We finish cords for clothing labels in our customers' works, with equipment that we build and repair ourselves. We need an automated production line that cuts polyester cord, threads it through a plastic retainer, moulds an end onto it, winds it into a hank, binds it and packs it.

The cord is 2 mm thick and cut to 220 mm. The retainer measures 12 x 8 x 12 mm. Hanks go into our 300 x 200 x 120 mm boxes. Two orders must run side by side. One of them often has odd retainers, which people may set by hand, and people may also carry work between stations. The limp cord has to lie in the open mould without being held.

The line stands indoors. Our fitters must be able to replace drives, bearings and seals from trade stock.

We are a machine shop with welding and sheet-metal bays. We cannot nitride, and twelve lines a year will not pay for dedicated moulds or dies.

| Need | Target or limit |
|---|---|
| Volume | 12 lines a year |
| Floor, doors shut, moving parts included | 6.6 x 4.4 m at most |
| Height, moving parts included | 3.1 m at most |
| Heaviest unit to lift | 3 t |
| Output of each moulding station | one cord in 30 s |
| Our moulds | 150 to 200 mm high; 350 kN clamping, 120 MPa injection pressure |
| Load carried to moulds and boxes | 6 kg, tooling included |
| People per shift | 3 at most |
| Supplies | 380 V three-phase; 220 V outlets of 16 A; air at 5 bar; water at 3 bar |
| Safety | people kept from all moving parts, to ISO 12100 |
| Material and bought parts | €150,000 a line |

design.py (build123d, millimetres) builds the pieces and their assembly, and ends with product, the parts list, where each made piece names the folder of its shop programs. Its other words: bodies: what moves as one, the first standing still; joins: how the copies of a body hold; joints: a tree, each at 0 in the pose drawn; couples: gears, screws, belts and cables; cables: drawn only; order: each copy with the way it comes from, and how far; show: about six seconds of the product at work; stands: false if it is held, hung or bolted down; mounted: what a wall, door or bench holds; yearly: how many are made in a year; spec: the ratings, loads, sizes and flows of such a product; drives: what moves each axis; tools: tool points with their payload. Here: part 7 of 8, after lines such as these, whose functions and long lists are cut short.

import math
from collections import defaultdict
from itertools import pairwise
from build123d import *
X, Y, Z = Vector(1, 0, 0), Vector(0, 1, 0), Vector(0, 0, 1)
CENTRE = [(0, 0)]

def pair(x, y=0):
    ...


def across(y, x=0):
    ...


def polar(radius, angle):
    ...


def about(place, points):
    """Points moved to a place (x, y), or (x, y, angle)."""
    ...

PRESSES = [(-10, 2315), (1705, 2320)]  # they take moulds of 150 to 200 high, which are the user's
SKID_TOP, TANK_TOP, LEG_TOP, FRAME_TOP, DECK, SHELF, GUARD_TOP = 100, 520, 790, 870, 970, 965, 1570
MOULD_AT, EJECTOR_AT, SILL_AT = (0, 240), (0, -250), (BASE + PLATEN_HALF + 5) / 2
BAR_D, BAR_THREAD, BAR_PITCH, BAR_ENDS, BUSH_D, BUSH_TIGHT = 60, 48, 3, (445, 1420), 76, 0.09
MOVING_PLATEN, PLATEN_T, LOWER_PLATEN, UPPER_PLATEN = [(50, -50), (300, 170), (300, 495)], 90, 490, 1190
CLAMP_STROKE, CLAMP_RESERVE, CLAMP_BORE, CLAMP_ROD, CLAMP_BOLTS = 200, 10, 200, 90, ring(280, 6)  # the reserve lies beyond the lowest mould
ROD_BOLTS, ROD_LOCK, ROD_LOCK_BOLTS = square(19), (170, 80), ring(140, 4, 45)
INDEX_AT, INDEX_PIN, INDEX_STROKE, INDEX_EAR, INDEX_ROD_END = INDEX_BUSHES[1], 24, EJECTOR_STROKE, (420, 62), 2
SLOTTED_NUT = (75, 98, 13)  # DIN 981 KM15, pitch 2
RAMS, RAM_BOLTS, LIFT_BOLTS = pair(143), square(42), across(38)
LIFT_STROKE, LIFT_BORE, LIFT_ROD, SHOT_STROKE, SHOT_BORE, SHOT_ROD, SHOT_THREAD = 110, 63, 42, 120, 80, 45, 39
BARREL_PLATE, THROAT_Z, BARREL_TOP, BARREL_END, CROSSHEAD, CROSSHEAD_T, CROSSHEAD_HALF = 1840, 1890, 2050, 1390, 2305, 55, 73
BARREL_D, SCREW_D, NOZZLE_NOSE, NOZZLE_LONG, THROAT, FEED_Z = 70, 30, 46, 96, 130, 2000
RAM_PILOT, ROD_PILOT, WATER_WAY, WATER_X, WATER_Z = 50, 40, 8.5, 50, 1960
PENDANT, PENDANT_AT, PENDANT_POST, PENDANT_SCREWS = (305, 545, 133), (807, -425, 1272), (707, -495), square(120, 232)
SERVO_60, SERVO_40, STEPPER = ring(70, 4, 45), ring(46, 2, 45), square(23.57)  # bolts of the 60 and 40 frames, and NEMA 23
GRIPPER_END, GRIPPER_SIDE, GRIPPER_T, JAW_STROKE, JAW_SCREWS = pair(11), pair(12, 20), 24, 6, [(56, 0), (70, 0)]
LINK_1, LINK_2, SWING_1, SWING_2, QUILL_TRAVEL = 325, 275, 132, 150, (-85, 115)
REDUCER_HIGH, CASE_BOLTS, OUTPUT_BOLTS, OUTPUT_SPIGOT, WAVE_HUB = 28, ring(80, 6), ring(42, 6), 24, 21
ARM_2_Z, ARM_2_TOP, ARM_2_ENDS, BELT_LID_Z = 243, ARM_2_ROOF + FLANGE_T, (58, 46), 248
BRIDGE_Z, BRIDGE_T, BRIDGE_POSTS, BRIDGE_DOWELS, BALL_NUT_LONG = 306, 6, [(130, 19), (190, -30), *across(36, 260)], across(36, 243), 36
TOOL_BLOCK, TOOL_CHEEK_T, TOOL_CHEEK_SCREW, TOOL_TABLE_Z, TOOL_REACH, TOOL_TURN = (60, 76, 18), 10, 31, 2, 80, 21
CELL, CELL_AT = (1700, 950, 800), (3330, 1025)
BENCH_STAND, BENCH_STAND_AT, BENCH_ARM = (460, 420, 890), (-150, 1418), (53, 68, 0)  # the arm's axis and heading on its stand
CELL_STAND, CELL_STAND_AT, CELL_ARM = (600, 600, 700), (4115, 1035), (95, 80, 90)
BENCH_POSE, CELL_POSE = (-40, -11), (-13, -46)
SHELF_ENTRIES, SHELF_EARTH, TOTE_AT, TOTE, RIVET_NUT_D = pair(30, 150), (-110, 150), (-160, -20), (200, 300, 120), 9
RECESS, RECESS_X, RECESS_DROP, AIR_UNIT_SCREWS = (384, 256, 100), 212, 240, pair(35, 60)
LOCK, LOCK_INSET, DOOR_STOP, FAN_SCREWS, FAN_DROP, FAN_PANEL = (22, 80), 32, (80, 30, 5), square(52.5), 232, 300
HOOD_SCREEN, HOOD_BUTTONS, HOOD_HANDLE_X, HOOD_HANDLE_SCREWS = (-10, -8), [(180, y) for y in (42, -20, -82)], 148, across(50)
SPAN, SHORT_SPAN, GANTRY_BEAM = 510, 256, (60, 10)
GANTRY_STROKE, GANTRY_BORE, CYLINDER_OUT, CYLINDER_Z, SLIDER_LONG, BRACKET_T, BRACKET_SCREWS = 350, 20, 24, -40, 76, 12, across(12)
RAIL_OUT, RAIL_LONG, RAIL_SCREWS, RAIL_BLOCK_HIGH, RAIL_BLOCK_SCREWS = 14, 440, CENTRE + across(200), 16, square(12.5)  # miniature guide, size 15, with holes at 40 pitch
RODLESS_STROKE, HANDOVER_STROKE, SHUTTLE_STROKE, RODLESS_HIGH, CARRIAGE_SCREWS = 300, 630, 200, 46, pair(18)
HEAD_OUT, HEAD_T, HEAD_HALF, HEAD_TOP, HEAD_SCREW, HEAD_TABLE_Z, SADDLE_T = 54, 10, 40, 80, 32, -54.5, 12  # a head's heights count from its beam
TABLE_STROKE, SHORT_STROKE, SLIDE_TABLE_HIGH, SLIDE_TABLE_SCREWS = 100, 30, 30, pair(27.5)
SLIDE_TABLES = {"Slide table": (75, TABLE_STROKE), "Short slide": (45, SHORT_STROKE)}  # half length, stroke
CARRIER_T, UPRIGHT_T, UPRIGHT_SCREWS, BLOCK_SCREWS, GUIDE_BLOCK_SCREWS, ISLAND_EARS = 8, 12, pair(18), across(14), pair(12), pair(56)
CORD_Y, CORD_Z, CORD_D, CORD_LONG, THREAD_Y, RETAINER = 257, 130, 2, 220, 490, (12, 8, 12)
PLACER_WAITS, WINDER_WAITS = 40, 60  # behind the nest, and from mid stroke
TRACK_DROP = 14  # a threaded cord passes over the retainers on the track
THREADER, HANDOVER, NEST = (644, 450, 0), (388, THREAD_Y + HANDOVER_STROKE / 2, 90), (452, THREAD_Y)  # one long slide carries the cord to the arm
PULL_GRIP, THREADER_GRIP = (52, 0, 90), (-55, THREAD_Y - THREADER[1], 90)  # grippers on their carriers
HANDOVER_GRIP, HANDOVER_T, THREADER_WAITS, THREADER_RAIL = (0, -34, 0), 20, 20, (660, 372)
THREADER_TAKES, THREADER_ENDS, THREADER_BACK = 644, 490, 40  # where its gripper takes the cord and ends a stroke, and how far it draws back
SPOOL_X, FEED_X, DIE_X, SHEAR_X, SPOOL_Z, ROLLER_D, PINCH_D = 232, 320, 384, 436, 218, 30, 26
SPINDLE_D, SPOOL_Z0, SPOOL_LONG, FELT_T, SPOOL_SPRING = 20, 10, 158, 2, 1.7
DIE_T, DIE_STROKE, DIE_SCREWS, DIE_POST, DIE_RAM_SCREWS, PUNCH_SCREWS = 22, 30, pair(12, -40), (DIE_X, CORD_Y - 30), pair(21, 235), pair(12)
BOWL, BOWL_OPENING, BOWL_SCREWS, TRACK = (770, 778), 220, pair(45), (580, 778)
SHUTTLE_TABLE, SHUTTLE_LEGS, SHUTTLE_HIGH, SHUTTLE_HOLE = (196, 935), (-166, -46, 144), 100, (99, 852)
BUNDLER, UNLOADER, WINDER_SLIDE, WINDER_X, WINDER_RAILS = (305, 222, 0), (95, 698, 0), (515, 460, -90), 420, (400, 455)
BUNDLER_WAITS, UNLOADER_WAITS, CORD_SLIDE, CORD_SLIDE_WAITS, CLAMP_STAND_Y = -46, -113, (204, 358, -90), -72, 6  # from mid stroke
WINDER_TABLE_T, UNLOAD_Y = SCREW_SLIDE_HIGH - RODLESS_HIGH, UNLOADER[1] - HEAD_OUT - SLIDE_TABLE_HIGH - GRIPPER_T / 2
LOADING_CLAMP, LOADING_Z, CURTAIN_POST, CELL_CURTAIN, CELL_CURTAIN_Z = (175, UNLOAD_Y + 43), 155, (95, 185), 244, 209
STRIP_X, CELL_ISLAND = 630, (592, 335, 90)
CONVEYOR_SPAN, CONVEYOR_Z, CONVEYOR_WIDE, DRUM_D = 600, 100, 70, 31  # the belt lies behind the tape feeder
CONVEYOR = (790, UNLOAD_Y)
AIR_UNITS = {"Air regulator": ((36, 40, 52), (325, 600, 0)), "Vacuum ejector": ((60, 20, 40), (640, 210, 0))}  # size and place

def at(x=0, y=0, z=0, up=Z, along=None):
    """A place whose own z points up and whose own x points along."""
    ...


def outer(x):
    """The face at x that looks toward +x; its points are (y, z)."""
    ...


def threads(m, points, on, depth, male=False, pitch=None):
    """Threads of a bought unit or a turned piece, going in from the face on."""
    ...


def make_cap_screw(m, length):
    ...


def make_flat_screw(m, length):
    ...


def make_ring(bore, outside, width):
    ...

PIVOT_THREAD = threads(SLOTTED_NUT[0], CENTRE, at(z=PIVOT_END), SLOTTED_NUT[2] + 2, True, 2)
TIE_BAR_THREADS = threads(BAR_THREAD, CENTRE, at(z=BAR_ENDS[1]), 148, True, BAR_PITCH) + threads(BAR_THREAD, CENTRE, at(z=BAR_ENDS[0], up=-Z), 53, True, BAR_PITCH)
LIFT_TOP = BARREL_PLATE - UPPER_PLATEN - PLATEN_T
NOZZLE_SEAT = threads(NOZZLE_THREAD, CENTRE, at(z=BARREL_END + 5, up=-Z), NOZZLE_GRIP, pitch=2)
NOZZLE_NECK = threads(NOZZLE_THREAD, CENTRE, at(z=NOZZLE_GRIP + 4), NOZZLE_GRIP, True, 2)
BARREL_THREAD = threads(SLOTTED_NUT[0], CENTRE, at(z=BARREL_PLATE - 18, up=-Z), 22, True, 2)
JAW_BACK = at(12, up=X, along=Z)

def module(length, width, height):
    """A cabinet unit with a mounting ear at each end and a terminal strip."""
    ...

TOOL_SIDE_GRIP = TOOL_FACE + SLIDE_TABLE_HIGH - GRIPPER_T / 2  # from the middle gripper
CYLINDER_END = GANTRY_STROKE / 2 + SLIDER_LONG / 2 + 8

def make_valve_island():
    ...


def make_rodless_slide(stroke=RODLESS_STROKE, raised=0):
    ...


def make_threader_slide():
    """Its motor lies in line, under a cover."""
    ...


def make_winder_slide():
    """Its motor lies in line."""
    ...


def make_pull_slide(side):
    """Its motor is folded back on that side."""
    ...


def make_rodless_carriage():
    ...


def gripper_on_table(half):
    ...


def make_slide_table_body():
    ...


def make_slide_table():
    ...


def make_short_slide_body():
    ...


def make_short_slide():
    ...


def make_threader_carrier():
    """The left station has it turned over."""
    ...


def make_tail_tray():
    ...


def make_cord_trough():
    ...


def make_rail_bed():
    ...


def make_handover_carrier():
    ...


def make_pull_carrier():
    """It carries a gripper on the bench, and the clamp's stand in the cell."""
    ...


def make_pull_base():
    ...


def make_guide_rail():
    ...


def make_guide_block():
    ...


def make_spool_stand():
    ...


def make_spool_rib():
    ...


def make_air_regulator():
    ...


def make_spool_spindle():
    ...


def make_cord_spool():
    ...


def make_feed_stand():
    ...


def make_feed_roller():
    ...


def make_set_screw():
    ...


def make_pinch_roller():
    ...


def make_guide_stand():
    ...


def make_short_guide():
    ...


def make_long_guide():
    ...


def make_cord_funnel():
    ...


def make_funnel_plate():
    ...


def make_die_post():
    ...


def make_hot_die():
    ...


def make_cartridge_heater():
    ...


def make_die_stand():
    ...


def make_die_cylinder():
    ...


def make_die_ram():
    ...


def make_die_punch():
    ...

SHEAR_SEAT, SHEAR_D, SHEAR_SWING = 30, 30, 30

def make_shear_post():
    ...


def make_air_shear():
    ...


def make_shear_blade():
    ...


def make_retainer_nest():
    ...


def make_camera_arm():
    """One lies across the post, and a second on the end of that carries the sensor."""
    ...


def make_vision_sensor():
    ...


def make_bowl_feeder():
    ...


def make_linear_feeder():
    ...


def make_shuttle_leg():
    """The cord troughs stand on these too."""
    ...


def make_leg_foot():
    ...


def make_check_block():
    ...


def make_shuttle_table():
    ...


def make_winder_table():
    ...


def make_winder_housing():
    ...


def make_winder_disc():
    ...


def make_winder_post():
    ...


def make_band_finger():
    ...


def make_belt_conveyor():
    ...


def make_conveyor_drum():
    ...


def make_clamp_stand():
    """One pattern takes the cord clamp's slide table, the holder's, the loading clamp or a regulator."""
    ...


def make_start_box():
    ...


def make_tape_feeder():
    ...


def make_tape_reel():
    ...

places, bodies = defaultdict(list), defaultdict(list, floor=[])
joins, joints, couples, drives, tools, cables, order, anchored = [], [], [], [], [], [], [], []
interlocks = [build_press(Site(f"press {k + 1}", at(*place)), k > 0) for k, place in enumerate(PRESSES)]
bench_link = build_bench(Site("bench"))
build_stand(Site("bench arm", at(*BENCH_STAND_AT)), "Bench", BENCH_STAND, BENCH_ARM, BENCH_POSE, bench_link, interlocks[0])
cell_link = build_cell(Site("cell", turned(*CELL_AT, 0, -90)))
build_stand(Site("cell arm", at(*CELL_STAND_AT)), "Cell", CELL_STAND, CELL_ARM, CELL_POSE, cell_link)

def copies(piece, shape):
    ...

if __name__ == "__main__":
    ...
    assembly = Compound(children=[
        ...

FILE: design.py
        *copies("Shuttle slide", make_rodless_slide(SHUTTLE_STROKE)),  # Shuttle slide
        *copies("Rodless slide", make_rodless_slide()),  # Rodless slide
        *copies("Rodless carriage", make_rodless_carriage()),  # Rodless carriage
        *copies("Slide table body", make_slide_table_body()),  # Slide table body
        *copies("Slide table", make_slide_table()),  # Slide table
        *copies("Short slide body", make_short_slide_body()),  # Short slide body
        *copies("Short slide", make_short_slide()),  # Short slide
        *copies("Threader slide", make_threader_slide()),  # Threader slide
        *copies("Winder slide", make_winder_slide()),  # Winder slide
        *copies("Threader carrier", make_threader_carrier()),  # Threader carrier
        *copies("Tail tray", make_tail_tray()),  # Tail tray
        *copies("Cord trough", make_cord_trough()),  # Cord trough
        *copies("Rail bed", make_rail_bed()),  # Rail bed
        *copies("Handover carrier", make_handover_carrier()),  # Handover carrier
        *copies("Pull carrier", make_pull_carrier()),  # Pull carrier
        *copies("Pull base", make_pull_base()),  # Pull base
        *copies("Left pull slide", make_pull_slide(-1)),  # Left pull slide
        *copies("Right pull slide", make_pull_slide(1)),  # Right pull slide
        *copies("Pull carriage", make_rodless_carriage()),  # Pull carriage
        *copies("Guide rail", make_guide_rail()),  # Guide rail
        *copies("Guide block", make_guide_block()),  # Guide block
        *copies("Spool stand", make_spool_stand()),  # Spool stand
        *copies("Spool rib", make_spool_rib()),  # Spool rib
        *copies("Air regulator", make_air_regulator()),  # Air regulator
        *copies("Spool spindle", make_spool_spindle()),  # Spool spindle
        *copies("Cord spool", make_cord_spool()),  # Cord spool
        *copies("Brake felt", make_ring(SPINDLE_D + 0.2, 32, FELT_T)),  # Brake felt
        *copies("Spool spring", make_ring(SPINDLE_D + 0.3, 30, SPOOL_SPRING)),  # Spool spring
        *copies("Feed stand", make_feed_stand()),  # Feed stand
        *copies("Feed roller", make_feed_roller()),  # Feed roller
        *copies("Set screw", make_set_screw()),  # Set screw
        *copies("Pinch roller", make_pinch_roller()),  # Pinch roller
        *copies("Guide stand", make_guide_stand()),  # Guide stand
        *copies("Short guide", make_short_guide()),  # Short guide
        *copies("Cord funnel", make_cord_funnel()),  # Cord funnel
        *copies("Long guide", make_long_guide()),  # Long guide
        *copies("Die post", make_die_post()),  # Die post
        *copies("Hot die", make_hot_die()),  # Hot die
        *copies("Cartridge heater", make_cartridge_heater()),  # Cartridge heater
        *copies("Die stand", make_die_stand()),  # Die stand
        *copies("Die cylinder", make_die_cylinder()),  # Die cylinder
        *copies("Die ram", make_die_ram()),  # Die ram
        *copies("Die punch", make_die_punch()),  # Die punch
        *copies("Shear post", make_shear_post()),  # Shear post
        *copies("Air shear", make_air_shear()),  # Air shear
        *copies("Shear blade", make_shear_blade()),  # Shear blade
        *copies("Retainer nest", make_retainer_nest()),  # Retainer nest
        *copies("Funnel plate", make_funnel_plate()),  # Funnel plate
        *copies("Fibre amplifier", module(40, 30, 40)),  # Fibre amplifier
        *copies("Valve island", make_valve_island()),  # Valve island
        *copies("Start box", make_start_box()),  # Start box
        *copies("Vacuum ejector", module(*AIR_UNITS["Vacuum ejector"][0])),  # Vacuum ejector
        *copies("Camera arm", make_camera_arm()),  # Camera arm
        *copies("Vision sensor", make_vision_sensor()),  # Vision sensor
        *copies("Bowl feeder", make_bowl_feeder()),  # Bowl feeder
        *copies("Linear feeder", make_linear_feeder()),  # Linear feeder
        *copies("Shuttle leg", make_shuttle_leg()),  # Shuttle leg
        *copies("Leg foot", make_leg_foot()),  # Leg foot
        *copies("Check block", make_check_block()),  # Check block
        *copies("Shuttle table", make_shuttle_table()),  # Shuttle table
        *copies("Winder housing", make_winder_housing()),  # Winder housing
        *copies("Winder table", make_winder_table()),  # Winder table
        *copies("Winder disc", make_winder_disc()),  # Winder disc
        *copies("Band finger", make_band_finger()),  # Band finger
        *copies("Winder post", make_winder_post()),  # Winder post
        *copies("Belt conveyor", make_belt_conveyor()),  # Belt conveyor
        *copies("Conveyor drum", make_conveyor_drum()),  # Conveyor drum
        *copies("Clamp stand", make_clamp_stand()),  # Clamp stand
        *copies("Tape feeder", make_tape_feeder()),  # Tape feeder
        *copies("Tape reel", make_tape_reel()),  # Tape reel
        *copies("Flat screw M4x16", make_flat_screw(4, 16)),  # Flat screw M4x16
        *copies("Flat screw M5x20", make_flat_screw(5, 20)),  # Flat screw M5x20
        *copies("Flat screw M6x20", make_flat_screw(6, 20)),  # Flat screw M6x20
        *copies("Flat screw M6x30", make_flat_screw(6, 30)),  # Flat screw M6x30
        *copies("Flat screw M8x30", make_flat_screw(8, 30)),  # Flat screw M8x30
        *copies("Screw M3x8", make_cap_screw(3, 8)),  # Screw M3x8
        *copies("Screw M3x12", make_cap_screw(3, 12)),  # Screw M3x12
        *copies("Screw M3x16", make_cap_screw(3, 16)),  # Screw M3x16
        *copies("Screw M4x10", make_cap_screw(4, 10)),  # Screw M4x10
        *copies("Screw M4x12", make_cap_screw(4, 12)),  # Screw M4x12
        *copies("Screw M4x16", make_cap_screw(4, 16)),  # Screw M4x16
        *copies("Screw M4x20", make_cap_screw(4, 20)),  # Screw M4x20
        *copies("Screw M4x30", make_cap_screw(4, 30)),  # Screw M4x30
        *copies("Screw M5x16", make_cap_screw(5, 16)),  # Screw M5x16
        *copies("Screw M5x20", make_cap_screw(5, 20)),  # Screw M5x20
        *copies("Screw M5x50", make_cap_screw(5, 50)),  # Screw M5x50
        *copies("Screw M6x20", make_cap_screw(6, 20)),  # Screw M6x20
        *copies("Screw M6x25", make_cap_screw(6, 25)),  # Screw M6x25
        *copies("Screw M8x25", make_cap_screw(8, 25)),  # Screw M8x25
        *copies("Screw M8x30", make_cap_screw(8, 30)),  # Screw M8x30
        *copies("Screw M8x70", make_cap_screw(8, 70)),  # Screw M8x70
        *copies("Screw M10x25", make_cap_screw(10, 25)),  # Screw M10x25
        *copies("Screw M12x30", make_cap_screw(12, 30)),  # Screw M12x30
        *copies("Screw M12x70", make_cap_screw(12, 70)),  # Screw M12x70
        *copies("Screw M16x35", make_cap_screw(16, 35)),  # Screw M16x35
        *copies("Screw M20x65", make_cap_screw(20, 65)),  # Screw M20x65
        *copies("Screw M20x100", make_cap_screw(20, 100)),  # Screw M20x100
    ])

S235, S355, DC01, STAINLESS = "mild steel S235", "structural steel S355", "steel DC01", "stainless steel 304"
C45, ALLOY, TOOL_STEEL, BRONZE = "steel C45", "alloy steel 42CrMo4", "tool steel O1", "phosphor bronze"
AL_PLATE, AL_SHEET, AL_PROFILE, AL_CAST = "aluminium 6061-T6", "aluminium 5052-H32", "aluminium 6063-T6", "aluminium A356"
PRESS_GREY, CABINET_GREY, WHITE, DARK = "#bdbac1 paint", "#98949b paint", "#e6e6e6 paint", "#2b2a30 paint"
ANODISED, GOLD, PINK, BLACK_ANODISED = "#8a8cab anodised aluminium", "#a39a58 anodised aluminium", "#e58ae0 anodised aluminium", "black anodised aluminium"
BLACK, GREEN, RED, TINTED = "black plastic", "#1fa32a plastic", "#b8261e plastic", "clear"


def made(folder, material, finish, **more):
    return {"folder": folder, "material": material, "finish": finish, **more}


def bought(name, finish, grams, **more):
    return {"bought": name, "finish": finish, "grams": grams, **more}


CAST = {"presses": ("press 1", "press 2"), "bench": ("bench left", "bench right"), "shuttle": ("bench shuttle",),
        "loader": ("bench arm",), "cell": ("cell far", "cell near"), "packer": ("cell arm",)}


def beat(seconds, **parts):
    return {"move": {f"{machine} {joint}": value for who, moves in parts.items() for machine in CAST[who] for joint, value in moves.items()}, "seconds": seconds}


def swing(pose, shoulder, elbow):
    """An arm's move to these angles from straight ahead."""
    return {"shoulder": shoulder - pose[0], "elbow": elbow - pose[1]}


def over(spot, heading, grip, stand, arm, pose, hand=-1, turn=0):
    """An arm's move that brings the gripper at grip on its tool over a spot on the floor, with the tool along heading; hand -1 bends the elbow clockwise."""
    x, y, _ = Vector(spot) - Vector(about((0, 0, heading), [grip])[0]) - Vector(stand) - Vector(arm[:2])
    elbow = hand * math.degrees(math.acos((x * x + y * y - LINK_1**2 - LINK_2**2) / (2 * LINK_1 * LINK_2)))
    ahead, aside = polar(LINK_2, elbow)
    shoulder = (math.degrees(math.atan2(y, x) - math.atan2(aside, LINK_1 + ahead)) - arm[2] + 180) % 360 - 180
    return {**swing(pose, round(shoulder, 2), round(elbow, 2)), "roll": round((heading - arm[2] - shoulder - elbow - turn + 180) % 360 - 180, 2)}


LOADER, PACKER = (BENCH_STAND_AT, BENCH_ARM, BENCH_POSE, -1, TOOL_TURN), (CELL_STAND_AT, CELL_ARM, CELL_POSE, 1)
AT_HANDOVER = over((NEST[0], THREAD_Y + HANDOVER_STROKE), 90, (0, -TOOL_REACH), *LOADER)
AT_MOULD = over((PRESSES[0][0], PRESSES[0][1] - MOULD_AT[1]), 180, (0, -TOOL_REACH), *LOADER)
AT_SHUTTLE = over((SHUTTLE_TABLE[0] - SHUTTLE_STROKE / 2 + PULL_GRIP[0] + 12, SHUTTLE_TABLE[1]), 0, (TOOL_SIDE_GRIP, -TOOL_REACH), *LOADER)
BELT_END = CELL_AT[0] - CELL[1] / 2 + CONVEYOR[0] + CONVEYOR_SPAN / 2 - 50
AT_FAR_BELT, AT_NEAR_BELT = (over((BELT_END, CELL_AT[1] + UNLOAD_Y - k * CELL[0] / 2), heading, (0, -TOOL_REACH), *PACKER) for k, heading in ((0, 180), (1, 0)))
AT_TOTE = over(about(CELL_STAND_AT, [TOTE_AT])[0], 0, (0, -TOOL_REACH), *PACKER)
FOLDED, PAST_REEL = swing(BENCH_POSE, 90, -110), {**swing(CELL_POSE, -10, 80), "roll": 40}
UNLOADER_X, BUNDLER_X = UNLOADER[0] + SPAN / 2 + UNLOADER_WAITS, BUNDLER[0] + SPAN / 2 + BUNDLER_WAITS
TO_UNLOADER, THREADER_X = WINDER_SLIDE[1] - WINDER_WAITS - UNLOAD_Y, THREADER[0] + THREADER_WAITS + THREADER_GRIP[0]
ON_CORD, ON_RETAINER, ON_BAND = (JAW_STROKE - thick / 2 for thick in (CORD_D, RETAINER[1], 0.8))  # how far the jaws close
FEED = 360 / (math.pi * ROLLER_D)  # degrees for each mm of cord

product = {
    "name": "Cord cutting, threading, overmoulding, winding and packing line",
    "yearly": 12,
    "pieces": {
        "Clinch nut": {"bought": "CLINCH M4"},
        "Cover screw": {"bought": "TAPPING 2.9x19"},
        "Grommet 25": bought("ribbed push-in cable bushing 25 mm", "grey plastic", 2, material="PA6"),
        "Grommet 60": bought("ribbed push-in cable bushing 60 mm", "grey plastic", 6, material="PA6"),
        "Earth lug": bought("earth ring lug M4 with captive lock washer", "zinc steel", 1),
        "Start button": bought("push button 22 mm, green, 24 V, with panel clamp", GREEN, 30),
        "Stop button": bought("push button 22 mm, red, 24 V, with panel clamp", RED, 30),
        "Selector": bought("selector switch 22 mm, 24 V, with panel clamp", BLACK, 35),
        "Emergency stop": bought("emergency stop button 22 mm, two channels, with panel clamp", RED, 60),
        "Skid": made("skid", S235, PRESS_GREY),
        "Cross channel": made("cross_channel", S235, PRESS_GREY),
        "Anchor bracket": made("anchor_bracket", S235, PRESS_GREY),
        "Press leg": made("press_leg", S235, PRESS_GREY),
        "Press beam": made("press_beam", S235, PRESS_GREY),
        "Pendant beam": made("pendant_beam", S235, PRESS_GREY),
        "Sill": made("sill", S235, PRESS_GREY),
        "Press side panel": made("press_side_panel", DC01, PRESS_GREY),
        "Press front panel": made("press_front_panel", DC01, PRESS_GREY),
        "Gauge plate": made("gauge_plate", DC01, PRESS_GREY),
        "Front hatch": made("front_hatch", DC01, PRESS_GREY),
        "Hatch hinge leaf": bought("steel piano hinge 160 x 30", PRESS_GREY, 35, material=S235),
        "Hatch hinge flap": bought("steel piano hinge 160 x 30", PRESS_GREY, 30, material=S235),
        "Hatch latch": bought("flush quarter-turn latch with slotted head, cam with detents, and clamp bracket", "zinc steel", 22),
        "Hatch cam": bought("flush quarter-turn latch with slotted head, cam with detents, and clamp bracket", "zinc steel", 6),
        "Pressure gauge": bought("pressure gauge 63 mm, 250 bar, with panel clamp", "chrome", 200),
        "Panel grip": bought("snap-in recessed pull 90 mm", "grey plastic", 20, material="PA6"),
        "Tank floor": made("tank_floor", S235, PRESS_GREY),
        "Tank shell": made("tank_shell", S235, PRESS_GREY),
        "Level eye": bought("oil level eye 10 mm with seal and clamp nut", "blackened steel", 12),
        "Tank front": made("tank_front", S235, PRESS_GREY),
        "Tank cheek": made("tank_cheek", S235, PRESS_GREY),
        "Tank lid": made("tank_lid", S235, PRESS_GREY),
        "Filler plate": made("filler_plate", S235, PRESS_GREY),
        "Filter flange": made("filter_flange", S235, PRESS_GREY),
        "Return filter": bought("in-tank return oil filter 160 l/min, 10 micron, with gasket and flat cover", PRESS_GREY, 3200),
        "Filler breather": bought("filler breather with strainer and gasket, for a 65 hole", "zinc steel", 220),
        "Shelf post": made("shelf_post", S235, PRESS_GREY),
        "Shelf side rail": made("shelf_side_rail", S235, PRESS_GREY),
        "Shelf cross rail": made("shelf_cross_rail", S235, PRESS_GREY),
        "Rear shelf": made("rear_shelf", DC01, WHITE),
        "Front shelf": made("front_shelf", DC01, WHITE),
        "Pump set": bought("pump set: AC servo 380 V 13 kW 83 N m, 3000 rpm at most, 200 frame, with its drive and gear pump 32 cm3, 140 bar", "#55606a paint", 85000),

        "Valve block": bought("hydraulic manifold with six 24 V spool valves, monitored safety shut-off and dump valve, load-holding checks and relief valve", "blackened steel", 28000),
        "Junction box": bought("mains terminal box 380 V 50 A with cable glands and earth bar", "grey plastic", 900),
        "Grease pump": bought("grease pump 24 V with eight metering outlets", "grey plastic", 1200),
        "Press safety relay": bought("two-channel safety relay 24 V with two-hand control and two drive contactors 380 V 40 A", "#d8b820 plastic", 1800),
        "Oil cooler": bought("shell and tube oil cooler", "#55606a paint", 7000),
        "Fixed platen": made("fixed_platen", S355, WHITE),
        "Tie bar bush": made("tie_bar_bush", BRONZE, "bronze"),
        "Pivot bush": made("pivot_bush", BRONZE, "bronze", threads=PIVOT_THREAD),
        "Rim pad": made("rim_pad", "cast iron", "steel"),
        "Support plate": made("support_plate", "cast iron", "steel"),
        "Rotary table": made("rotary_table", S355, "#f0f0f0 steel"),
        "Table bearing inner": bought("ball bearing 6016-2RS", "steel", 350),
        "Table bearing outer": bought("ball bearing 6016-2RS", "steel", 500),
        "Bearing cap": made("bearing_cap", S235, "zinc steel"),
        "Index bush": made("index_bush", ALLOY, "steel"),
        "Table gear motor": bought("AC servo 380 V 1.5 kW with its drive, absolute encoder and planetary gearbox 20:1", DARK, 12000),
        "Table gear shaft": bought("AC servo 380 V 1.5 kW with its drive, absolute encoder and planetary gearbox 20:1", "steel", 900),
        "Table pinion": bought("timing pulley HTD 14M, 28 teeth, keyed taper clamp bush", "blackened steel", 3600),
        "Belt idler": bought("tension roller 125 x 46 on ball bearings, with eccentric hub of 6 throw", "steel", 3400),
        "Table belt": bought("timing belt HTD 3150-14M, 40 wide", "black rubber", 1300, material="rubber"),
        "Belt guard": made("belt_guard", DC01, PRESS_GREY),
        "Lower platen": made("lower_platen", S355, PRESS_GREY),
        "Upper platen": made("upper_platen", S355, WHITE),
        "Tie bar": made("tie_bar", ALLOY, "chrome", threads=TIE_BAR_THREADS),
        "Tie bar nut": bought("hexagon nut M48x3, DIN 934", "blackened steel", 950, threads=threads(BAR_THREAD, CENTRE, at(z=38), 38, pitch=BAR_PITCH)),
        "Clamp cylinder": bought("hydraulic cylinder 200/90 x 210, 140 bar, front flange, with load-holding valve and position transducer", "#55606a paint", 52000),
        "Clamp piston": bought("hydraulic cylinder 200/90 x 210, 140 bar, front flange, with load-holding valve and position transducer", "chrome", 29000, threads=threads(20, ROD_BOLTS, at(z=FRAME_TOP - LOWER_PLATEN), 36)),
        "Rod lock": bought("spring-applied rod lock for a 90 rod, 20 kN, hydraulic release", "blackened steel", 9000),
        "Ejector cylinder": bought("hydraulic cylinder 32/20 x 50, 140 bar, front flange, with two limit switches", "#55606a paint", 2500),
        "Ejector rod": bought("hydraulic cylinder 32/20 x 50, 140 bar, front flange, with two limit switches", "chrome", 230, threads=threads(12, CENTRE, at(z=INDEX_ROD_END + 16), 16, male=True)),
        "Index pin": made("index_pin", ALLOY, "steel", threads=threads(12, CENTRE, at(up=-Z), 20)),
        "Left palm station": bought("two-hand start button 24 V in enclosure", PRESS_GREY, 400),
        "Right palm station": bought("two-hand start button and emergency stop 24 V in enclosure", PRESS_GREY, 600),
        "Lift cylinder": bought("tie-rod hydraulic cylinder 63/42 x 110, 140 bar", PRESS_GREY, 14000, threads=threads(12, LIFT_BOLTS, at(up=-Z), 25)),
        "Lift rod": bought("tie-rod hydraulic cylinder 63/42 x 110, 140 bar", "chrome", 6000, threads=threads(20, CENTRE, at(z=LIFT_TOP), 45)),
        "Barrel plate": made("barrel_plate", S355, PRESS_GREY),
        "Feed throat": made("feed_throat", S355, PRESS_GREY),
        "Water plug": bought("brass screw plug M10 with sealing ring", "brass", 8, threads=threads(10, CENTRE, at(), 8, male=True)),
        "Water nipple": bought("brass hose nipple M10 x 9 with hose clip", "brass", 15, threads=threads(10, CENTRE, at(), 9, male=True)),
        "Barrel": made("barrel", ALLOY, "steel", threads=NOZZLE_SEAT + BARREL_THREAD),
        "Slotted nut": bought("slotted lock nut KM15, M75x2, DIN 981", "blackened steel", 290, threads=threads(SLOTTED_NUT[0], CENTRE, at(z=SLOTTED_NUT[2]), SLOTTED_NUT[2], pitch=2)),
        "Nozzle": made("nozzle", ALLOY, "steel", threads=NOZZLE_NECK),
        "Nozzle heater": bought("band heater 220 V 250 W with thermocouple and clamp screw", "stainless steel", 130),
        "Band heater": bought("band heater 220 V 800 W with thermocouple and clamp screw", "stainless steel", 450),
        "Heat guard": made("heat_guard", S235, PRESS_GREY),
        "Shot cylinder": bought("tie-rod hydraulic cylinder 80/45 x 120, 140 bar, with guide lug", PRESS_GREY, 19000, threads=threads(12, RAM_BOLTS, at(up=-Z), 25)),
        "Shot rod": bought("tie-rod hydraulic cylinder 80/45 x 120, 140 bar, with guide lug", "chrome", 5300, threads=threads(SHOT_THREAD, CENTRE, at(z=CROSSHEAD - THROAT_Z + 92), 48, True, 2)),
        "Shot rod nut": bought("hexagon nut M39x2, DIN 934", "blackened steel", 490, threads=threads(SHOT_THREAD, CENTRE, at(z=31), 31, pitch=2)),
        "Crosshead": made("crosshead", S355, WHITE),
        "Thrust housing washer": bought("thrust ball bearing 51310", "steel", 470),
        "Thrust shaft washer": bought("thrust ball bearing 51310", "steel", 470),
        "Oil motor": bought("orbital hydraulic motor 200 cm3, SAE A flange", PRESS_GREY, 9500),
        "Oil motor shaft": bought("orbital hydraulic motor 200 cm3, SAE A flange", "steel", 500),
        "Screw coupling": made("screw_coupling", C45, "steel"),
        "Coupling pin": bought("heavy-duty coiled roll pin 10 x 45, DIN 7344", "steel", 20),
        "Plasticising screw": bought("nitrided plasticising screw 30 mm with check ring and thrust collar", "chrome", 3100),
        "Height transducer": bought("ultrasonic distance transducer 600 mm, 24 V, with bracket", "aluminium", 450),
        "Shot scale": bought("linear potentiometer 150 mm, 24 V, with brackets", "aluminium", 300),
        "Shot scale rod": bought("linear potentiometer 150 mm, 24 V, with brackets", "steel", 90),
        "Hopper front": made("hopper_front", STAINLESS, PRESS_GREY),
        "Hopper back": made("hopper_back", STAINLESS, PRESS_GREY),
        "Hopper side": made("hopper_side", STAINLESS, PRESS_GREY),
        "Sight glass": made("sight_glass", "acrylic", "#202028 plastic"),
        "Hopper flange": made("hopper_flange", S235, PRESS_GREY),
        "Feed pipe": made("feed_pipe", S235, PRESS_GREY),
        "Feed drain": bought("pipe saddle clamp for a 60 pipe, with 25 outlet and screw cap", "aluminium", 450),
        "Hopper lid": made("hopper_lid", STAINLESS, WHITE),
        "Bow handle": made("bow_handle", STAINLESS, "stainless steel"),
        "Rear pillar": made("rear_pillar", DC01, PRESS_GREY),
        "Rear pillar liner": made("rear_pillar_liner", DC01, PRESS_GREY),
        "Pillar cover": made("pillar_cover", DC01, PRESS_GREY),
        "Rear pillar cap": made("rear_pillar_cap", DC01, WHITE),
        "Front pillar": made("front_pillar", DC01, PRESS_GREY),
        "Front pillar liner": made("front_pillar_liner", DC01, PRESS_GREY),
        "Front pillar cap": made("front_pillar_cap", DC01, WHITE),
        "Guard side rail": made("guard_side_rail", S235, PRESS_GREY),
        "Guard rear rail": made("guard_rear_rail", S235, PRESS_GREY),
        "Guard door": made("guard_door", S235, PRESS_GREY),
        "Guard stile": made("guard_stile", S235, PRESS_GREY),
        "Guard lattice": made("guard_lattice", DC01, PRESS_GREY),
        "Guard pane": made("guard_pane", "acrylic", TINTED),
        "Hinge leaf": bought("steel butt hinge 60 x 52", "blackened steel", 70, material=S235),
        "Hinge flap": bought("steel butt hinge 60 x 52", "blackened steel", 55, material=S235),
        "Door switch": bought("inductive safety switch 24 V with 50 N holding magnet", "#d8b820 plastic", 90),
        "Press light curtain": bought("safety light curtain 24 V, type 4, 440 high, sender or receiver", BLACK, 450),
        "Pendant arm": made("pendant_arm", S235, PRESS_GREY),
        "Pendant post": made("pendant_post", S235, PRESS_GREY),
        "Pendant box": made("pendant_box", DC01, PRESS_GREY),
        "Pendant rim": made("pendant_rim", DC01, PRESS_GREY),
        "Press controller": bought("injection press controller 24 V with screen and keys", DARK, 3200, threads=threads(5, PENDANT_SCREWS, at(up=-Z), 15)),
        "Arm servo": bought("AC servo 220 V 200 W 0.64 N m with absolute encoder, 60 frame", DARK, 830),
        "Arm servo rotor": bought("AC servo 220 V 200 W 0.64 N m with absolute encoder, 60 frame", "steel", 75, threads=threads(5, CENTRE, at(z=-30, up=-Z), 15)),
        "Brake servo": bought("AC servo 220 V 100 W 0.32 N m with 24 V brake and absolute encoder", DARK, 620),
        "Brake servo rotor": bought("AC servo 220 V 100 W 0.32 N m with 24 V brake and absolute encoder", "steel", 20),
        "Geared servo": bought("AC servo 220 V 100 W with absolute encoder and planetary gearbox 10:1", DARK, 780),
        "Geared servo shaft": bought("AC servo 220 V 100 W with absolute encoder and planetary gearbox 10:1", "steel", 20),
        "Stepper rotor": bought("closed-loop stepper motor 24 V 0.6 N m, NEMA 23", "steel", 24),
        "Stepper": bought("closed-loop stepper motor 24 V 0.6 N m, NEMA 23", DARK, 680, threads=threads(4, STEPPER, at(up=-Z), 10)),
        "Gripper": bought("parallel gripper, air cylinder 16 bore, stroke 12, rack and pinion, with reed switch", "#34343c anodised aluminium", 95, threads=threads(4, GRIPPER_END, at(up=-Z), 9)),
        "Gripper jaw": bought("parallel gripper, air cylinder 16 bore, stroke 12, rack and pinion, with reed switch", "steel", 15, threads=threads(3, JAW_SCREWS, JAW_BACK, 4.5)),
        "Arm base": made("arm_base", AL_CAST, WHITE),
        "Arm connector": bought("circular connector M20, 40 poles, keyed", "nickel", 80, threads=threads(20, CENTRE, at(), 12, male=True)),
        "Motor flange": made("motor_flange", AL_PLATE, "aluminium"),
        "Shoulder reducer case": bought("strain wave reducer size 20, 80:1, with crossed roller bearing and lip seal", "steel", 520),
        "Elbow reducer case": bought("strain wave reducer size 20, 50:1, with crossed roller bearing and lip seal", "steel", 520),
        "Shoulder flexspline": bought("strain wave reducer size 20, 80:1, with crossed roller bearing and lip seal", "steel", 300, threads=threads(5, OUTPUT_BOLTS, at(z=REDUCER_HIGH), 10)),
        "Elbow flexspline": bought("strain wave reducer size 20, 50:1, with crossed roller bearing and lip seal", "steel", 300, threads=threads(5, OUTPUT_BOLTS, at(z=REDUCER_HIGH), 10)),
        "Shoulder wave generator": bought("strain wave reducer size 20, 80:1, with crossed roller bearing and lip seal", "steel", 110),
        "Elbow wave generator": bought("strain wave reducer size 20, 50:1, with crossed roller bearing and lip seal", "steel", 110),
        "First arm": made("first_arm", AL_PLATE, WHITE),
        "Second arm": made("second_arm", AL_PLATE, WHITE),
        "Belt lid": made("belt_lid", AL_SHEET, WHITE),
        "Nut bridge": made("nut_bridge", AL_PLATE, "aluminium"),
        "Motor plate": made("motor_plate", S235, "blackened steel"),
        "Bridge dowel": {"bought": "ISO2338 6x40"},
        "Bridge spacer": bought("steel hexagon standoff M4 x 26, male and female", "zinc steel", 11,
                                threads=threads(4, CENTRE, at(), 8, male=True) + threads(4, CENTRE, at(z=BRIDGE_Z - ARM_2_TOP), 10)),
        "Board spacer": bought("spacer sleeve 3.2 x 6 x 5", "brass", 1),
        "Nut housing": bought("ball screw spline 20 x 20, hollow, with rotary nuts in angular contact bearings", "steel", 160),
        "Spline nut": bought("ball screw spline 20 x 20, hollow, with rotary nuts in angular contact bearings", "steel", 190),
        "Ball nut": bought("ball screw spline 20 x 20, hollow, with rotary nuts in angular contact bearings", "steel", 210),
        "Quill": bought("ball screw spline 20 x 20, hollow, with rotary nuts in angular contact bearings", "steel", 530),
        "Stop collar": bought("clamp collar 20 mm", "blackened steel", 60),
        "Motor pulley": bought("timing pulley HTD 5M, 20 teeth, two flanges, D bore with clamp screw", "aluminium", 26),
        "Nut pulley": bought("timing pulley HTD 5M, 30 teeth, two flanges, with taper clamp ring", "aluminium", 36),
        "Quill belt": bought("timing belt HTD 520-5M, 10 wide", "black rubber", 20, material="rubber"),
        "Arm cover": made("arm_cover", "PA12", WHITE),
        "Arm lamp": bought("indicator lamp 12 mm, orange LED, with clamp nut", "#ff8c1a plastic", 8),
        "Conduit gland": bought("swivel conduit gland 25 mm with clamp nut", BLACK, 30),
        "Conduit tube": made("conduit_tube", AL_PLATE, BLACK_ANODISED),
        "Signal board": made("signal_board", "FR4", "green"),
        "Tool hub": bought("flanged shaft support 20 mm with clamp screw", "aluminium", 70),
        "Tool block": made("tool_block", AL_PLATE, BLACK_ANODISED),
        "Tool cheek": made("tool_cheek", AL_PLATE, BLACK_ANODISED),
        "Tool arm": made("tool_arm", AL_PLATE, ANODISED),
        "Riser tube": made("riser_tube", S235, DARK),
        "Riser foot": made("riser_foot", S235, DARK),
        "Riser head": made("riser_head", S235, DARK),
        "Bench leg": made("bench_leg", S235, CABINET_GREY),
        "Bench long rail": made("bench_long_rail", S235, CABINET_GREY),
        "Bench end rail": made("bench_end_rail", S235, CABINET_GREY),
        "Bench door": made("bench_door", DC01, CABINET_GREY),
        "Bench air door": made("bench_air_door", DC01, CABINET_GREY),
        "Bench end door": made("bench_end_door", DC01, CABINET_GREY),
        "Bench fan panel": made("bench_fan_panel", DC01, CABINET_GREY),
        "Bench filler panel": made("bench_filler_panel", DC01, CABINET_GREY),
        "Bench end panel": made("bench_end_panel", DC01, CABINET_GREY),
        "Bench back panel": made("bench_back_panel", DC01, CABINET_GREY),
        "Cell leg": made("cell_leg", S235, CABINET_GREY),
        "Cell long rail": made("cell_long_rail", S235, CABINET_GREY),
        "Cell end rail": made("cell_end_rail", S235, CABINET_GREY),
        "Cell door": made("cell_door", DC01, CABINET_GREY),
        "Cell air door": made("cell_air_door", DC01, CABINET_GREY),
        "Cell fan panel": made("cell_fan_panel", DC01, CABINET_GREY),
        "Cell filler panel": made("cell_filler_panel", DC01, CABINET_GREY),
        "Cell end panel": made("cell_end_panel", DC01, CABINET_GREY),
        "Cell back panel": made("cell_back_panel", DC01, CABINET_GREY),
        "Bench pivot rod": made("bench_pivot_rod", C45, "zinc steel"),
        "Cell pivot rod": made("cell_pivot_rod", C45, "zinc steel"),
        "Bench floor": made("bench_floor", DC01, CABINET_GREY),
        "Cell floor": made("cell_floor", DC01, CABINET_GREY),
        "Foot plate": made("foot_plate", S235, CABINET_GREY),
        "Levelling foot": bought("locking levelling foot M12 x 100, base 64 with fixing hole", "zinc steel", 330, threads=threads(12, CENTRE, at(z=115), 37, male=True)),
        "Rivet nut": bought("countersunk steel rivet nut M6, knurled", "zinc steel", 4, set=True, threads=threads(6, CENTRE, at(z=-5), 7)),
        "Castor stem": bought("swivel castor 65 mm with M12 stem", "zinc steel", 90, threads=threads(12, CENTRE, at(z=18), 18, male=True)),
        "Castor fork": bought("swivel castor 65 mm with M12 stem", "#8a8690 paint", 210),
        "Castor wheel": bought("swivel castor 65 mm with M12 stem", "#5a565e plastic", 120),
        "Door stop": made("door_stop", S235, CABINET_GREY),
        "Lock bar": made("lock_bar", S235, CABINET_GREY),
        "Door magnet": {"bought": "MAGNET 8x20"},
        "Door washer": {"bought": "ISO7089 M8"},
        "Cable gland": bought("cable gland M20 with clamp nut", BLACK, 10),
        "Blanking plug": bought("blanking plug M20 with clamp nut", "grey plastic", 6),
        "Door handle": bought("flush door handle with key lock, quarter-turn cam with detents, and clamp bracket", BLACK, 60),
        "Lock cam": bought("flush door handle with key lock, quarter-turn cam with detents, and clamp bracket", "zinc steel", 30),
        "Air recess": made("air_recess", DC01, WHITE),
        "Air unit": bought("filter, regulator and lubricator G3/8 with gauge and hand shut-off valve", "#4a4a52 paint", 900, threads=threads(5, AIR_UNIT_SCREWS, at(up=-Z, along=-X), 16)),
        "Fan": bought("fan 120 x 120 x 38, 24 V 6 W, metal frame tapped M4", BLACK, 260, threads=threads(4, FAN_SCREWS, at(), 10)),
        "Fan guard": bought("finger guard 120 mm", "#3c4440 paint", 30),
        "Control tray": made("control_tray", S235, CABINET_GREY),
        "Main breaker": bought("main switch and breaker 220 V 16 A with 30 mA residual current trip and earth terminals", "grey plastic", 350),
        "Safety relay": bought("two-channel safety relay 24 V with two drive contactors 220 V 16 A", "#d8b820 plastic", 800),
        "Power supply": bought("power supply 220 V to 24 V 20 A with fused outputs", "aluminium", 1300),
        "PLC": bought("PLC 24 V, 96 inputs, 80 outputs, 8 pulse axes", "grey plastic", 1000),
        "Heat controller": bought("two-zone temperature controller 220 V with solid-state relays and over-temperature cut-out", BLACK, 300),
        "Servo drive": bought("servo drive 220 V 100 W, 3 A peak", BLACK, 800),
        "Stepper drive": bought("two-axis closed-loop stepper drive 24 V 4 A", BLACK, 300),
        "Valve manifold": bought("valve manifold, 12 stations 5/2, 24 V, with dump valve", "aluminium", 1900),
        "Robot controller": bought("four-axis robot controller 220 V 1.1 kVA with drives, brake output and stop input", "#6a667e paint", 7500),
        "Tote": bought("stacking box 300 x 200 x 120", "#6a667e plastic", 430, prop=True),
        "Leg plug": made("leg_plug", S235, CABINET_GREY),
        "Bench stand leg": made("bench_stand_leg", S235, "#8a8cab paint"),
        "Bench stand rail": made("bench_stand_rail", S235, "#8a8cab paint"),
        "Bench stand tie": made("bench_stand_tie", S235, "#8a8cab paint"),
        "Bench stand top": made("bench_stand_top", S235, "#9c9c9c paint"),
        "Bench stand shelf": made("bench_stand_shelf", S235, CABINET_GREY),
        "Cell stand leg": made("cell_stand_leg", S235, "#8c8472 paint"),
        "Cell stand rail": made("cell_stand_rail", S235, "#8c8472 paint"),
        "Cell stand top": made("cell_stand_top", S235, "#9c9c9c paint"),
        "Cell stand shelf": made("cell_stand_shelf", S235, CABINET_GREY),
        "Cell stand panel": made("cell_stand_panel", DC01, "#33266e paint"),
        "Console flange": made("console_flange", S235, WHITE),
        "Console post": made("console_post", S235, CABINET_GREY),
        "Console face": made("console_face", DC01, PRESS_GREY),
        "Console back": made("console_back", DC01, PRESS_GREY),
        "Console cover": bought("snap-in access cover 200 x 150", "grey plastic", 90, material="PA6"),
        "Console side": made("console_side", DC01, PRESS_GREY),
        "Screen": bought("touch screen 10 inch, 24 V 8 W", "#3a3833 plastic", 1100),
        "Screen glass": bought("touch screen 10 inch, 24 V 8 W", "#0a6a10 plastic", 70),
        "Panel clip": bought("panel clamp with jack bolt", "zinc steel", 14),
        "Lamp pole": bought("three-colour signal tower 24 V with buzzer and clamp nut", "aluminium", 110),
        "Red tier": bought("three-colour signal tower 24 V with buzzer and clamp nut", "#b85454 plastic", 60),
        "Amber tier": bought("three-colour signal tower 24 V with buzzer and clamp nut", "#c4bc62 plastic", 60),
        "Green tier": bought("three-colour signal tower 24 V with buzzer and clamp nut", "#12b41c plastic", 60),
        "Hood post": made("hood_post", AL_PROFILE, BLACK_ANODISED),
        "Hood long rail": made("hood_long_rail", AL_PROFILE, BLACK_ANODISED),
        "Hood end rail": made("hood_end_rail", AL_PROFILE, BLACK_ANODISED),
        "Hood mullion": made("hood_mullion", AL_PROFILE, BLACK_ANODISED),
        "Hood strut": made("hood_strut", AL_PROFILE, BLACK_ANODISED),
        "Roof bar": made("roof_bar", AL_PROFILE, BLACK_ANODISED),
        "Hood door stile": made("hood_door_stile", AL_PROFILE, BLACK_ANODISED),
        "Hood door rail": made("hood_door_rail", AL_PROFILE, BLACK_ANODISED),
        "Slot connector": bought("drop-in inside corner connector, slot 6, with two clamp screws", "blackened steel", 14),
        "Hood side panel": made("hood_side_panel", "acrylic", "#808080 plastic"),
        "Hood middle panel": made("hood_middle_panel", "acrylic", "#808080 plastic"),
        "Hood screen panel": made("hood_screen_panel", "acrylic", "#808080 plastic"),
        "Hood door pane": made("hood_door_pane", "acrylic", TINTED),
        "Hood handle": bought("bow handle 100, polyamide, with M6 bushes", BLACK, 45, threads=threads(6, HOOD_HANDLE_SCREWS, at(up=-Z), 16)),
        "Roof sheet": made("roof_sheet", "acrylic", TINTED),
        "Lamp roof sheet": made("lamp_roof_sheet", "acrylic", TINTED),
        "Hood strike": bought("coded safety switch 24 V with 15 N magnetic catch and strike, with T-slot clamp bolts", "zinc steel", 20),
        "Hood catch": bought("coded safety switch 24 V with 15 N magnetic catch and strike, with T-slot clamp bolts", BLACK, 45),
        "Cell light curtain": bought("safety light curtain 24 V, type 4, 240 high, sender or receiver, with T-slot clamp bolts", "#b8a818 paint", 260),
        "Profile hinge leaf": bought("profile hinge 60 x 52 with stop and T-slot clamp bolts", "blackened steel", 70),
        "Profile hinge flap": bought("profile hinge 60 x 52 with stop and T-slot clamp bolts", "blackened steel", 55),
        "Right bench top": made("right_bench_top", AL_PLATE, "#86f4f4 anodised aluminium"),
        "Left bench top": made("left_bench_top", AL_PLATE, "#86f4f4 anodised aluminium"),
        "Cell top": made("cell_top", AL_PLATE, "#d4fafa anodised aluminium"),
        "Post foot": made("post_foot", AL_PLATE, GOLD),
        "Transfer post": made("transfer_post", AL_PROFILE, GOLD),
        "Placer post": made("placer_post", AL_PROFILE, GOLD),
        "Cell post": made("cell_post", AL_PROFILE, GOLD),
        "Gantry beam": made("gantry_beam", AL_PLATE, PINK),
        "Gantry web": made("gantry_web", AL_PLATE, ANODISED),
        "Placer web": made("placer_web", AL_PLATE, ANODISED),
        "Cylinder bracket": made("cylinder_bracket", AL_PLATE, ANODISED),
        "Gantry cylinder": bought("rodless air cylinder 20 x 350, magnetically coupled, with reed switches", "stainless steel", 380, threads=[t for end in (-1, 1) for t in threads(6, CENTRE, at(y=end * CYLINDER_END, up=Y * end), 10)]),
        "Gantry slider": bought("rodless air cylinder 20 x 350, magnetically coupled, with reed switches", "#3c3c44 anodised aluminium", 240, threads=threads(5, pair(HEAD_SCREW), outer(HEAD_OUT - HEAD_T - CYLINDER_OUT), 7.5)),
        "Gantry rail": bought("miniature linear guide size 15 x 440, with long block", "steel", 470),
        "Rail block": bought("miniature linear guide size 15 x 440, with long block", "blackened steel", 92, threads=threads(3, RAIL_BLOCK_SCREWS, at(z=RAIL_BLOCK_HIGH), 5)),
        "Stroke adjuster": bought("stroke adjusting unit with shock absorber M10", "#3c3c44 anodised aluminium", 55),
        "Head saddle": made("head_saddle", AL_PLATE, BLACK_ANODISED),
        "Placer saddle": made("placer_saddle", AL_PLATE, BLACK_ANODISED),
        "Head plate": made("head_plate", AL_PLATE, ANODISED),
        "Placer plate": made("placer_plate", AL_PLATE, ANODISED),
        "Mast": made("mast", AL_PLATE, ANODISED),
        "Outrigger": made("outrigger", AL_PLATE, ANODISED),
        "Chain bracket": made("chain_bracket", AL_SHEET, "#e8e8ee anodised aluminium"),
        "Drop arm": made("drop_arm", AL_PLATE, ANODISED),
        "Head valves": bought("valve manifold, 2 stations 5/2, 24 V", "#34343c anodised aluminium", 330),
        "Placer beam": made("placer_beam", AL_PLATE, PINK),
        "Handover slide": bought("rodless air cylinder, 16 bore, with guide, stroke adjusters and reed switches; strokes of 200, 300 and 630", "#3c3c44 anodised aluminium", 1900),
        "Shuttle slide": bought("rodless air cylinder, 16 bore, with guide, stroke adjusters and reed switches; strokes of 200, 300 and 630", "#3c3c44 anodised aluminium", 920),
        "Rodless slide": bought("rodless air cylinder, 16 bore, with guide, stroke adjusters and reed switches; strokes of 200, 300 and 630", "#3c3c44 anodised aluminium", 1150),
        "Rodless carriage": bought("rodless air cylinder, 16 bore, with guide, stroke adjusters and reed switches; strokes of 200, 300 and 630", "aluminium", 260, threads=threads(5, CARRIAGE_SCREWS, at(z=RODLESS_HIGH), 12)),
        "Slide table body": bought("slide table, twin air cylinder 12 x 100, with reed switches", "#3c3c44 anodised aluminium", 420, threads=threads(5, SLIDE_TABLE_SCREWS, at(up=-Z), 10.6)),
        "Slide table": bought("slide table, twin air cylinder 12 x 100, with reed switches", "#77737f anodised aluminium", 190, threads=threads(4, gripper_on_table(SLIDE_TABLES["Slide table"][0]), at(z=SLIDE_TABLE_HIGH), 8)),
        "Short slide body": bought("slide table, twin air cylinder 12 x 30, with reed switches", "#3c3c44 anodised aluminium", 240, threads=threads(5, SLIDE_TABLE_SCREWS, at(up=-Z), 10.6)),
        "Short slide": bought("slide table, twin air cylinder 12 x 30, with reed switches", "#77737f anodised aluminium", 110, threads=threads(4, gripper_on_table(SLIDE_TABLES["Short slide"][0]), at(z=SLIDE_TABLE_HIGH), 8)),
        "Threader slide": bought("electric actuator: ball screw slide, lead 10, with AC servo 220 V 100 W and limit switches; strokes of 200 and 300", "#3c3c44 anodised aluminium", 2300),
        "Winder slide": bought("electric actuator: ball screw slide, lead 10, with AC servo 220 V 100 W and limit switches; strokes of 200 and 300", "#c4bce6 anodised aluminium", 2100),
        "Threader carrier": made("threader_carrier", AL_PLATE, ANODISED),
        "Tail tray": made("tail_tray", "acetal (POM)", "white plastic"),
        "Cord trough": made("cord_trough", "acetal (POM)", "white plastic"),
        "Rail bed": made("rail_bed", AL_PLATE, "#e8e8ee anodised aluminium"),
        "Handover carrier": made("handover_carrier", AL_PLATE, ANODISED),
        "Pull carrier": made("pull_carrier", AL_PLATE, ANODISED),
        "Pull base": made("pull_base", AL_PLATE, "#e8e8ee anodised aluminium"),
        "Left pull slide": bought("electric actuator: ball screw slide, lead 10, with AC servo 220 V 100 W and limit switches; strokes of 200 and 300", "aluminium", 2100),
        "Right pull slide": bought("electric actuator: ball screw slide, lead 10, with AC servo 220 V 100 W and limit switches; strokes of 200 and 300", "aluminium", 2100),
        "Pull carriage": bought("electric actuator: ball screw slide, lead 10, with AC servo 220 V 100 W and limit switches; strokes of 200 and 300", "aluminium", 260, threads=threads(5, CARRIAGE_SCREWS, at(z=RODLESS_HIGH), 12)),
        "Guide rail": bought("linear guide size 15 x 400 on raised rail, with long block", "#7070e0 anodised aluminium", 620),
        "Guide block": bought("linear guide size 15 x 400 on raised rail, with long block", "steel", 110, threads=threads(3, GUIDE_BLOCK_SCREWS, at(z=RODLESS_HIGH), 6)),
        "Spool stand": made("spool_stand", AL_PLATE, ANODISED),
        "Spool rib": made("spool_rib", AL_PLATE, ANODISED),
        "Air regulator": bought("precision air regulator 0.01 to 0.8 MPa, with gauge and bracket", "#3c3c44 anodised aluminium", 220),
        "Spool spindle": made("spool_spindle", "stainless steel 303", "stainless steel"),
        "Cord spool": bought("spool of polyester cord 2 mm", "#d2d2d2 plastic", 420, material="PP"),
        "Brake felt": bought("felt washer 20 x 32 x 2", "grey felt", 1, material="felt"),
        "Spool spring": bought("wave spring washer 20 x 30, 3 free, 10 N at 1.7", "steel", 2),
        "Feed stand": made("feed_stand", AL_PLATE, ANODISED),
        "Feed roller": made("feed_roller", "stainless steel 303", "stainless steel"),
        "Set screw": {"bought": "ISO4026 M4x8"},
        "Pinch roller": bought("urethane stud roller 26 x 16, M8", "#d8c820 plastic", 40, threads=threads(8, CENTRE, at(), 10, male=True)),
        "Guide stand": made("guide_stand", AL_PLATE, ANODISED),
        "Short guide": made("short_guide", STAINLESS, "stainless steel"),
        "Cord funnel": bought("polished ceramic trumpet guide, throat 2.7, mouth 9, shank 6", "white ceramic", 2),
        "Long guide": made("long_guide", STAINLESS, "stainless steel"),
        "Die post": made("die_post", "stainless steel 303", "stainless steel"),
        "Hot die": made("hot_die", TOOL_STEEL, "blackened steel"),
        "Cartridge heater": bought("cartridge heater 9.5 x 75, 220 V 300 W, with thermocouple and thermal fuse", "stainless steel", 28),
        "Die stand": made("die_stand", AL_PLATE, ANODISED),
        "Die cylinder": bought("guided air cylinder 16 x 30 with reed switches", "#3c3c44 anodised aluminium", 230),
        "Die ram": bought("guided air cylinder 16 x 30 with reed switches", "#d8c820 anodised aluminium", 120, threads=threads(4, PUNCH_SCREWS, at(z=182, up=-Z), 9)),
        "Die punch": made("die_punch", TOOL_STEEL, "blackened steel"),
        "Shear post": made("shear_post", AL_PLATE, ANODISED),
        "Air shear": bought("air shear with hardened blades, air cylinder 20 bore", "#3c3c44 anodised aluminium", 190),
        "Shear blade": bought("air shear with hardened blades, air cylinder 20 bore", "steel", 7),
        "Retainer nest": made("retainer_nest", AL_PLATE, ANODISED),
        "Funnel plate": made("funnel_plate", AL_PLATE, ANODISED),
        "Fibre amplifier": bought("fibre amplifier 24 V with M4 through-beam fibres", BLACK, 50),
        "Valve island": bought("valve manifold, 4 stations 5/3, 24 V", "#45425a anodised aluminium", 1100),
        "Start box": bought("enclosure for one 22 mm button", "#d8d8d8 plastic", 130),
        "Vacuum ejector": bought("vacuum ejector, nozzle 1.0, with silencer", BLACK, 40),
        "Camera arm": made("camera_arm", AL_PLATE, ANODISED),
        "Vision sensor": bought("compact vision sensor 24 V with ring light", BLACK, 200, threads=threads(4, across(10), at(), 8)),
        "Bowl feeder": bought("vibratory bowl feeder 160, left-hand, with outlet chute, 220 V 40 W", "#a9adc4 paint", 8500, threads=threads(6, BOWL_SCREWS, at(up=-Z), 12)),
        "Linear feeder": bought("linear vibratory feeder with track, 220 V 15 W", "#45425a paint", 1900, threads=threads(6, BOWL_SCREWS, at(up=-Z), 12)),
        "Shuttle leg": made("shuttle_leg", AL_PLATE, ANODISED),
        "Leg foot": made("leg_foot", AL_PLATE, "#e8e8ee anodised aluminium"),
        "Check block": made("check_block", AL_PLATE, ANODISED),
        "Shuttle table": made("shuttle_table", AL_PLATE, ANODISED),
        "Winder housing": made("winder_housing", AL_PROFILE, ANODISED),
        "Winder table": made("winder_table", AL_PLATE, ANODISED),
        "Winder disc": made("winder_disc", AL_PLATE, "#e8a89c anodised aluminium"),
        "Band finger": made("band_finger", AL_PLATE, ANODISED),
        "Winder post": made("winder_post", "stainless steel 303", "stainless steel"),
        "Belt conveyor": bought("mini belt conveyor 600 x 70 with side guides, stand and closed-loop stepper motor 24 V 0.6 N m", "#55535f anodised aluminium", 4800, threads=threads(6, UPRIGHT_SCREWS, at(up=-Z), 12)),
        "Conveyor drum": bought("mini belt conveyor 600 x 70 with side guides, stand and closed-loop stepper motor 24 V 0.6 N m", "aluminium", 160),
        "Clamp stand": made("clamp_stand", AL_PLATE, ANODISED),
        "Tape feeder": bought("label-type tape feeder with stepper motor 24 V, peel plate, non-stick pick-up table and liner winder", "#6e6976 paint", 11000),
        "Tape reel": bought("label-type tape feeder with stepper motor 24 V, peel plate, non-stick pick-up table and liner winder", "#77738c plastic", 1500),
        **{name: {"bought": name.replace("Screw", "ISO4762")} for name in places if name.startswith("Screw M")},
        **{name: {"bought": name.replace("Flat screw", "ISO10642")} for name in places if name.startswith("Flat screw M")},
    },
    "bodies": bodies,
    "joins": joins,
    "joints": joints,
    "couples": couples,
    "drives": drives,
    "tools": tools,
    # Rails of the bench and of the cell, each from a 16 A plug through its floor to the Main breaker, behind locked doors:
    #   220 V AC 16 A    Main breaker -> Power supply, and the two contactors of the Safety relay; leads of 6 mm
    #   220 V AC 16 A    Safety relay -> Servo drives (4 in each; 1 A each, 3 A peak), Heat controller (2 x 1.4 A), Bowl feeder and Linear feeder (0.3 A)
    #   24 V DC 20 A     Power supply -> PLC, Screen (0.4 A), Fan (0.25 A), and through the Safety relay 2 Stepper drives (4 A each), Tape feeders and dump valve
    #   air, 0.5 MPa     the works' hose -> Air unit -> a Valve manifold for each station -> Valve islands, slides, grippers, die and shear; Valve islands -> gantry cylinders; tubes of 10 to 4 mm
    #                    The bench has 42 valves for 35 cylinders, and an Air regulator for each die; the cell has 32 for 19 cylinders and 2 Vacuum ejectors, and an Air regulator for each cord clamp
    # Slide servo or pull slide, and its encoder: Servo drive, one 7 mm cable. Stepper and its encoder: Stepper drive, one 6 mm cable. Tape feeder, Valve island: PLC, 5 mm.
    # Cartridge heater and its thermocouple: Heat controller, 5 mm. Fibre amplifier, Vision sensor, Start box, reed switches: PLC inputs, 4 and 5 mm.
    # Screen, buttons and signal tower: PLC, up the console's post or the hood's. Emergency stop, and in the cell the four Hood catches and the
    # Cell light curtain of each station (3 mm): both channels of the Safety relay, which drops the drives, the heaters and the air.
    # Each arm: Robot controller, 220 V AC 5 A, with its stop input on that relay (8 mm) -> 12 mm cable -> Arm connector -> shoulder servo (6 mm, 5 A peak), and
    # through the conduit to the elbow (6 mm, 5 A), lift and roll servos (5 mm, 3 A), each with its encoder; 24 V DC 0.5 A -> Signal board -> brake, lamp.
    # Each press: 380 V AC 50 A from a switch cabinet of its own, which is left out -> Junction box -> heaters (10 mm, 16 A), and through the two contactors of the
    # Press safety relay the Pump set (16 mm, 26 A) and the Table gear motor with its encoder (10 mm, 14 A peak). The stop button and palm stations (5 mm), Door switches
    # and Press light curtain (3 mm) lie on both channels of that relay. It drops the contactors and the Valve block's shut-off valve (5 mm), which dumps the oil, so that
    # the Rod lock grips. 24 V DC 5 A -> Press controller (8 mm), which reads the Height transducer, the Shot scale and the clamp's transducer (5 mm each), the limit
    # switches of ejector and index pin (4 mm) and the arm's interlock (8 mm), and works the Valve block (6 mm) and the Grease pump (4 mm). The table turns only with the
    # clamp open and ejector and index pin down; the clamp shuts only with the pin up. Oil: 27 l/min at 14 MPa (79 N m at the pump), and 95 l/min while the clamp
    # moves; it returns through the cooler and the Return filter. The works' water runs through the cooler and the Feed throat.
    # Each frame, stand, barrel and hot die has an Earth lug on a screw of its own.
    "cables": cables,
    "order": order,
    "stands": False,
    "mounted": anchored,  # anchored to the floor; the fence that the arms and the bench need is left out
    "spec": {
        "grams": 5_500_000,
        "volts": 220,
        "flows": [{"of": "water", "bar": 3, "in": [x - WATER_X, y, WATER_Z], "out": [x + WATER_X, y, WATER_Z], "bore": 5}
                  for x, y in about((0, MOULD_AT[1] + THROAT / 2 + 20), PRESSES)],  # through each feed throat
        "hot": {f"{heater}-{k + 1}": heat for heater, heat in (("Band heater", 220), ("Nozzle heater", 220), ("Cartridge heater", 180)) for k in range(len(places[heater]))},
    },
    "show": [
        beat(0.4, presses={"index pin": INDEX_STROKE, "nozzle lift": -LIFT_STROKE}, bench={"feed": (CORD_LONG - 70) * FEED, "spool": 260, "placer travel": THREAD_Y + PLACER_WAITS - TRACK[1]}, loader={"lift": 115},
             cell={"loading jaw": ON_CORD, "cord clamp jaw": ON_CORD, "bundler travel": STRIP_X - BUNDLER_X, "unloader travel": LOADING_CLAMP[0] - UNLOADER_X, "shuttle travel": TO_UNLOADER, "tape reel": 30},
             packer={"lift": 115, **swing(CELL_POSE, 0, 0)}),
        beat(0.5, presses={"injection": -SHOT_STROKE}, bench={"die": DIE_STROKE, "placer reach": TABLE_STROKE}, loader=FOLDED, cell={"unloader reach": TABLE_STROKE, "bundler reach": TABLE_STROKE},
             packer=AT_FAR_BELT),
        beat(0.5, bench={"die": 0, "feed": (CORD_LONG - 34) * FEED, "spool": 325, "placer jaw": ON_RETAINER}, loader=AT_MOULD, cell={"unloader jaw": ON_CORD, "loading jaw": 0}, packer={"lift": 88}),
        beat(0.3, bench={"die": DIE_STROKE, "pull jaw": ON_CORD, "placer reach": 0, "holder reach": SHORT_STROKE}, loader={"lift": 100, "outer reach": SHORT_STROKE, "outer jaw": ON_CORD},
             cell={"unloader reach": 0, "bundler reach": 0}, packer={"hank jaw": ON_RETAINER}),
        beat(0.4, presses={"screw": 720, "injection": 0}, bench={"die": 0, "pull travel": 34, "feed": CORD_LONG * FEED, "spool": 385, "placer travel": PLACER_WAITS}, loader={"lift": 115, "outer reach": 0},
             cell={"unloader travel": WINDER_X - UNLOADER_X, "cord clamp travel": 60}, packer={"lift": 115}),
        beat(0.4, presses={"nozzle lift": 0}, bench={"holder jaw": ON_CORD, "shear": SHEAR_SWING, "placer reach": TABLE_STROKE - TRACK_DROP}, loader=FOLDED, cell={"unloader reach": TABLE_STROKE}, packer=PAST_REEL),

        beat(0.6, presses={"clamp": CLAMP_STROKE, "index pin": 0}, bench={"shear": 0, "pull travel": 200, "transfer reach": TABLE_STROKE}, loader=AT_SHUTTLE,
             cell={"unloader jaw": 0, "unloader reach": 0}, packer=AT_TOTE),
        beat(0.3, presses={"table": 30}, bench={"transfer jaw": ON_CORD, "pull jaw": 0, "holder jaw": 0}, loader={"outer reach": SHORT_STROKE, "lift": 112}, shuttle={"jaw": ON_CORD},
             cell={"shuttle travel": -WINDER_WAITS, "cord clamp travel": 191, "bundler travel": WINDER_X - BUNDLER_X}, packer={"lift": -30}),
        beat(0.3, presses={"table": 90}, bench={"transfer reach": 0, "holder reach": 0, "threader travel": THREADER_TAKES - THREADER_X}, loader={"outer jaw": 0, "outer reach": 0, "lift": 115},
             cell={"shuttle winder": 360, "cord clamp travel": 60}, packer={"hank jaw": 0}),
        beat(0.5, presses={"table": 180}, bench={"transfer travel": THREAD_Y - CORD_Y, "pull travel": 0}, loader=AT_HANDOVER, cell={"shuttle winder": 540, "cord clamp reach": TABLE_STROKE}, packer={"lift": 115}),
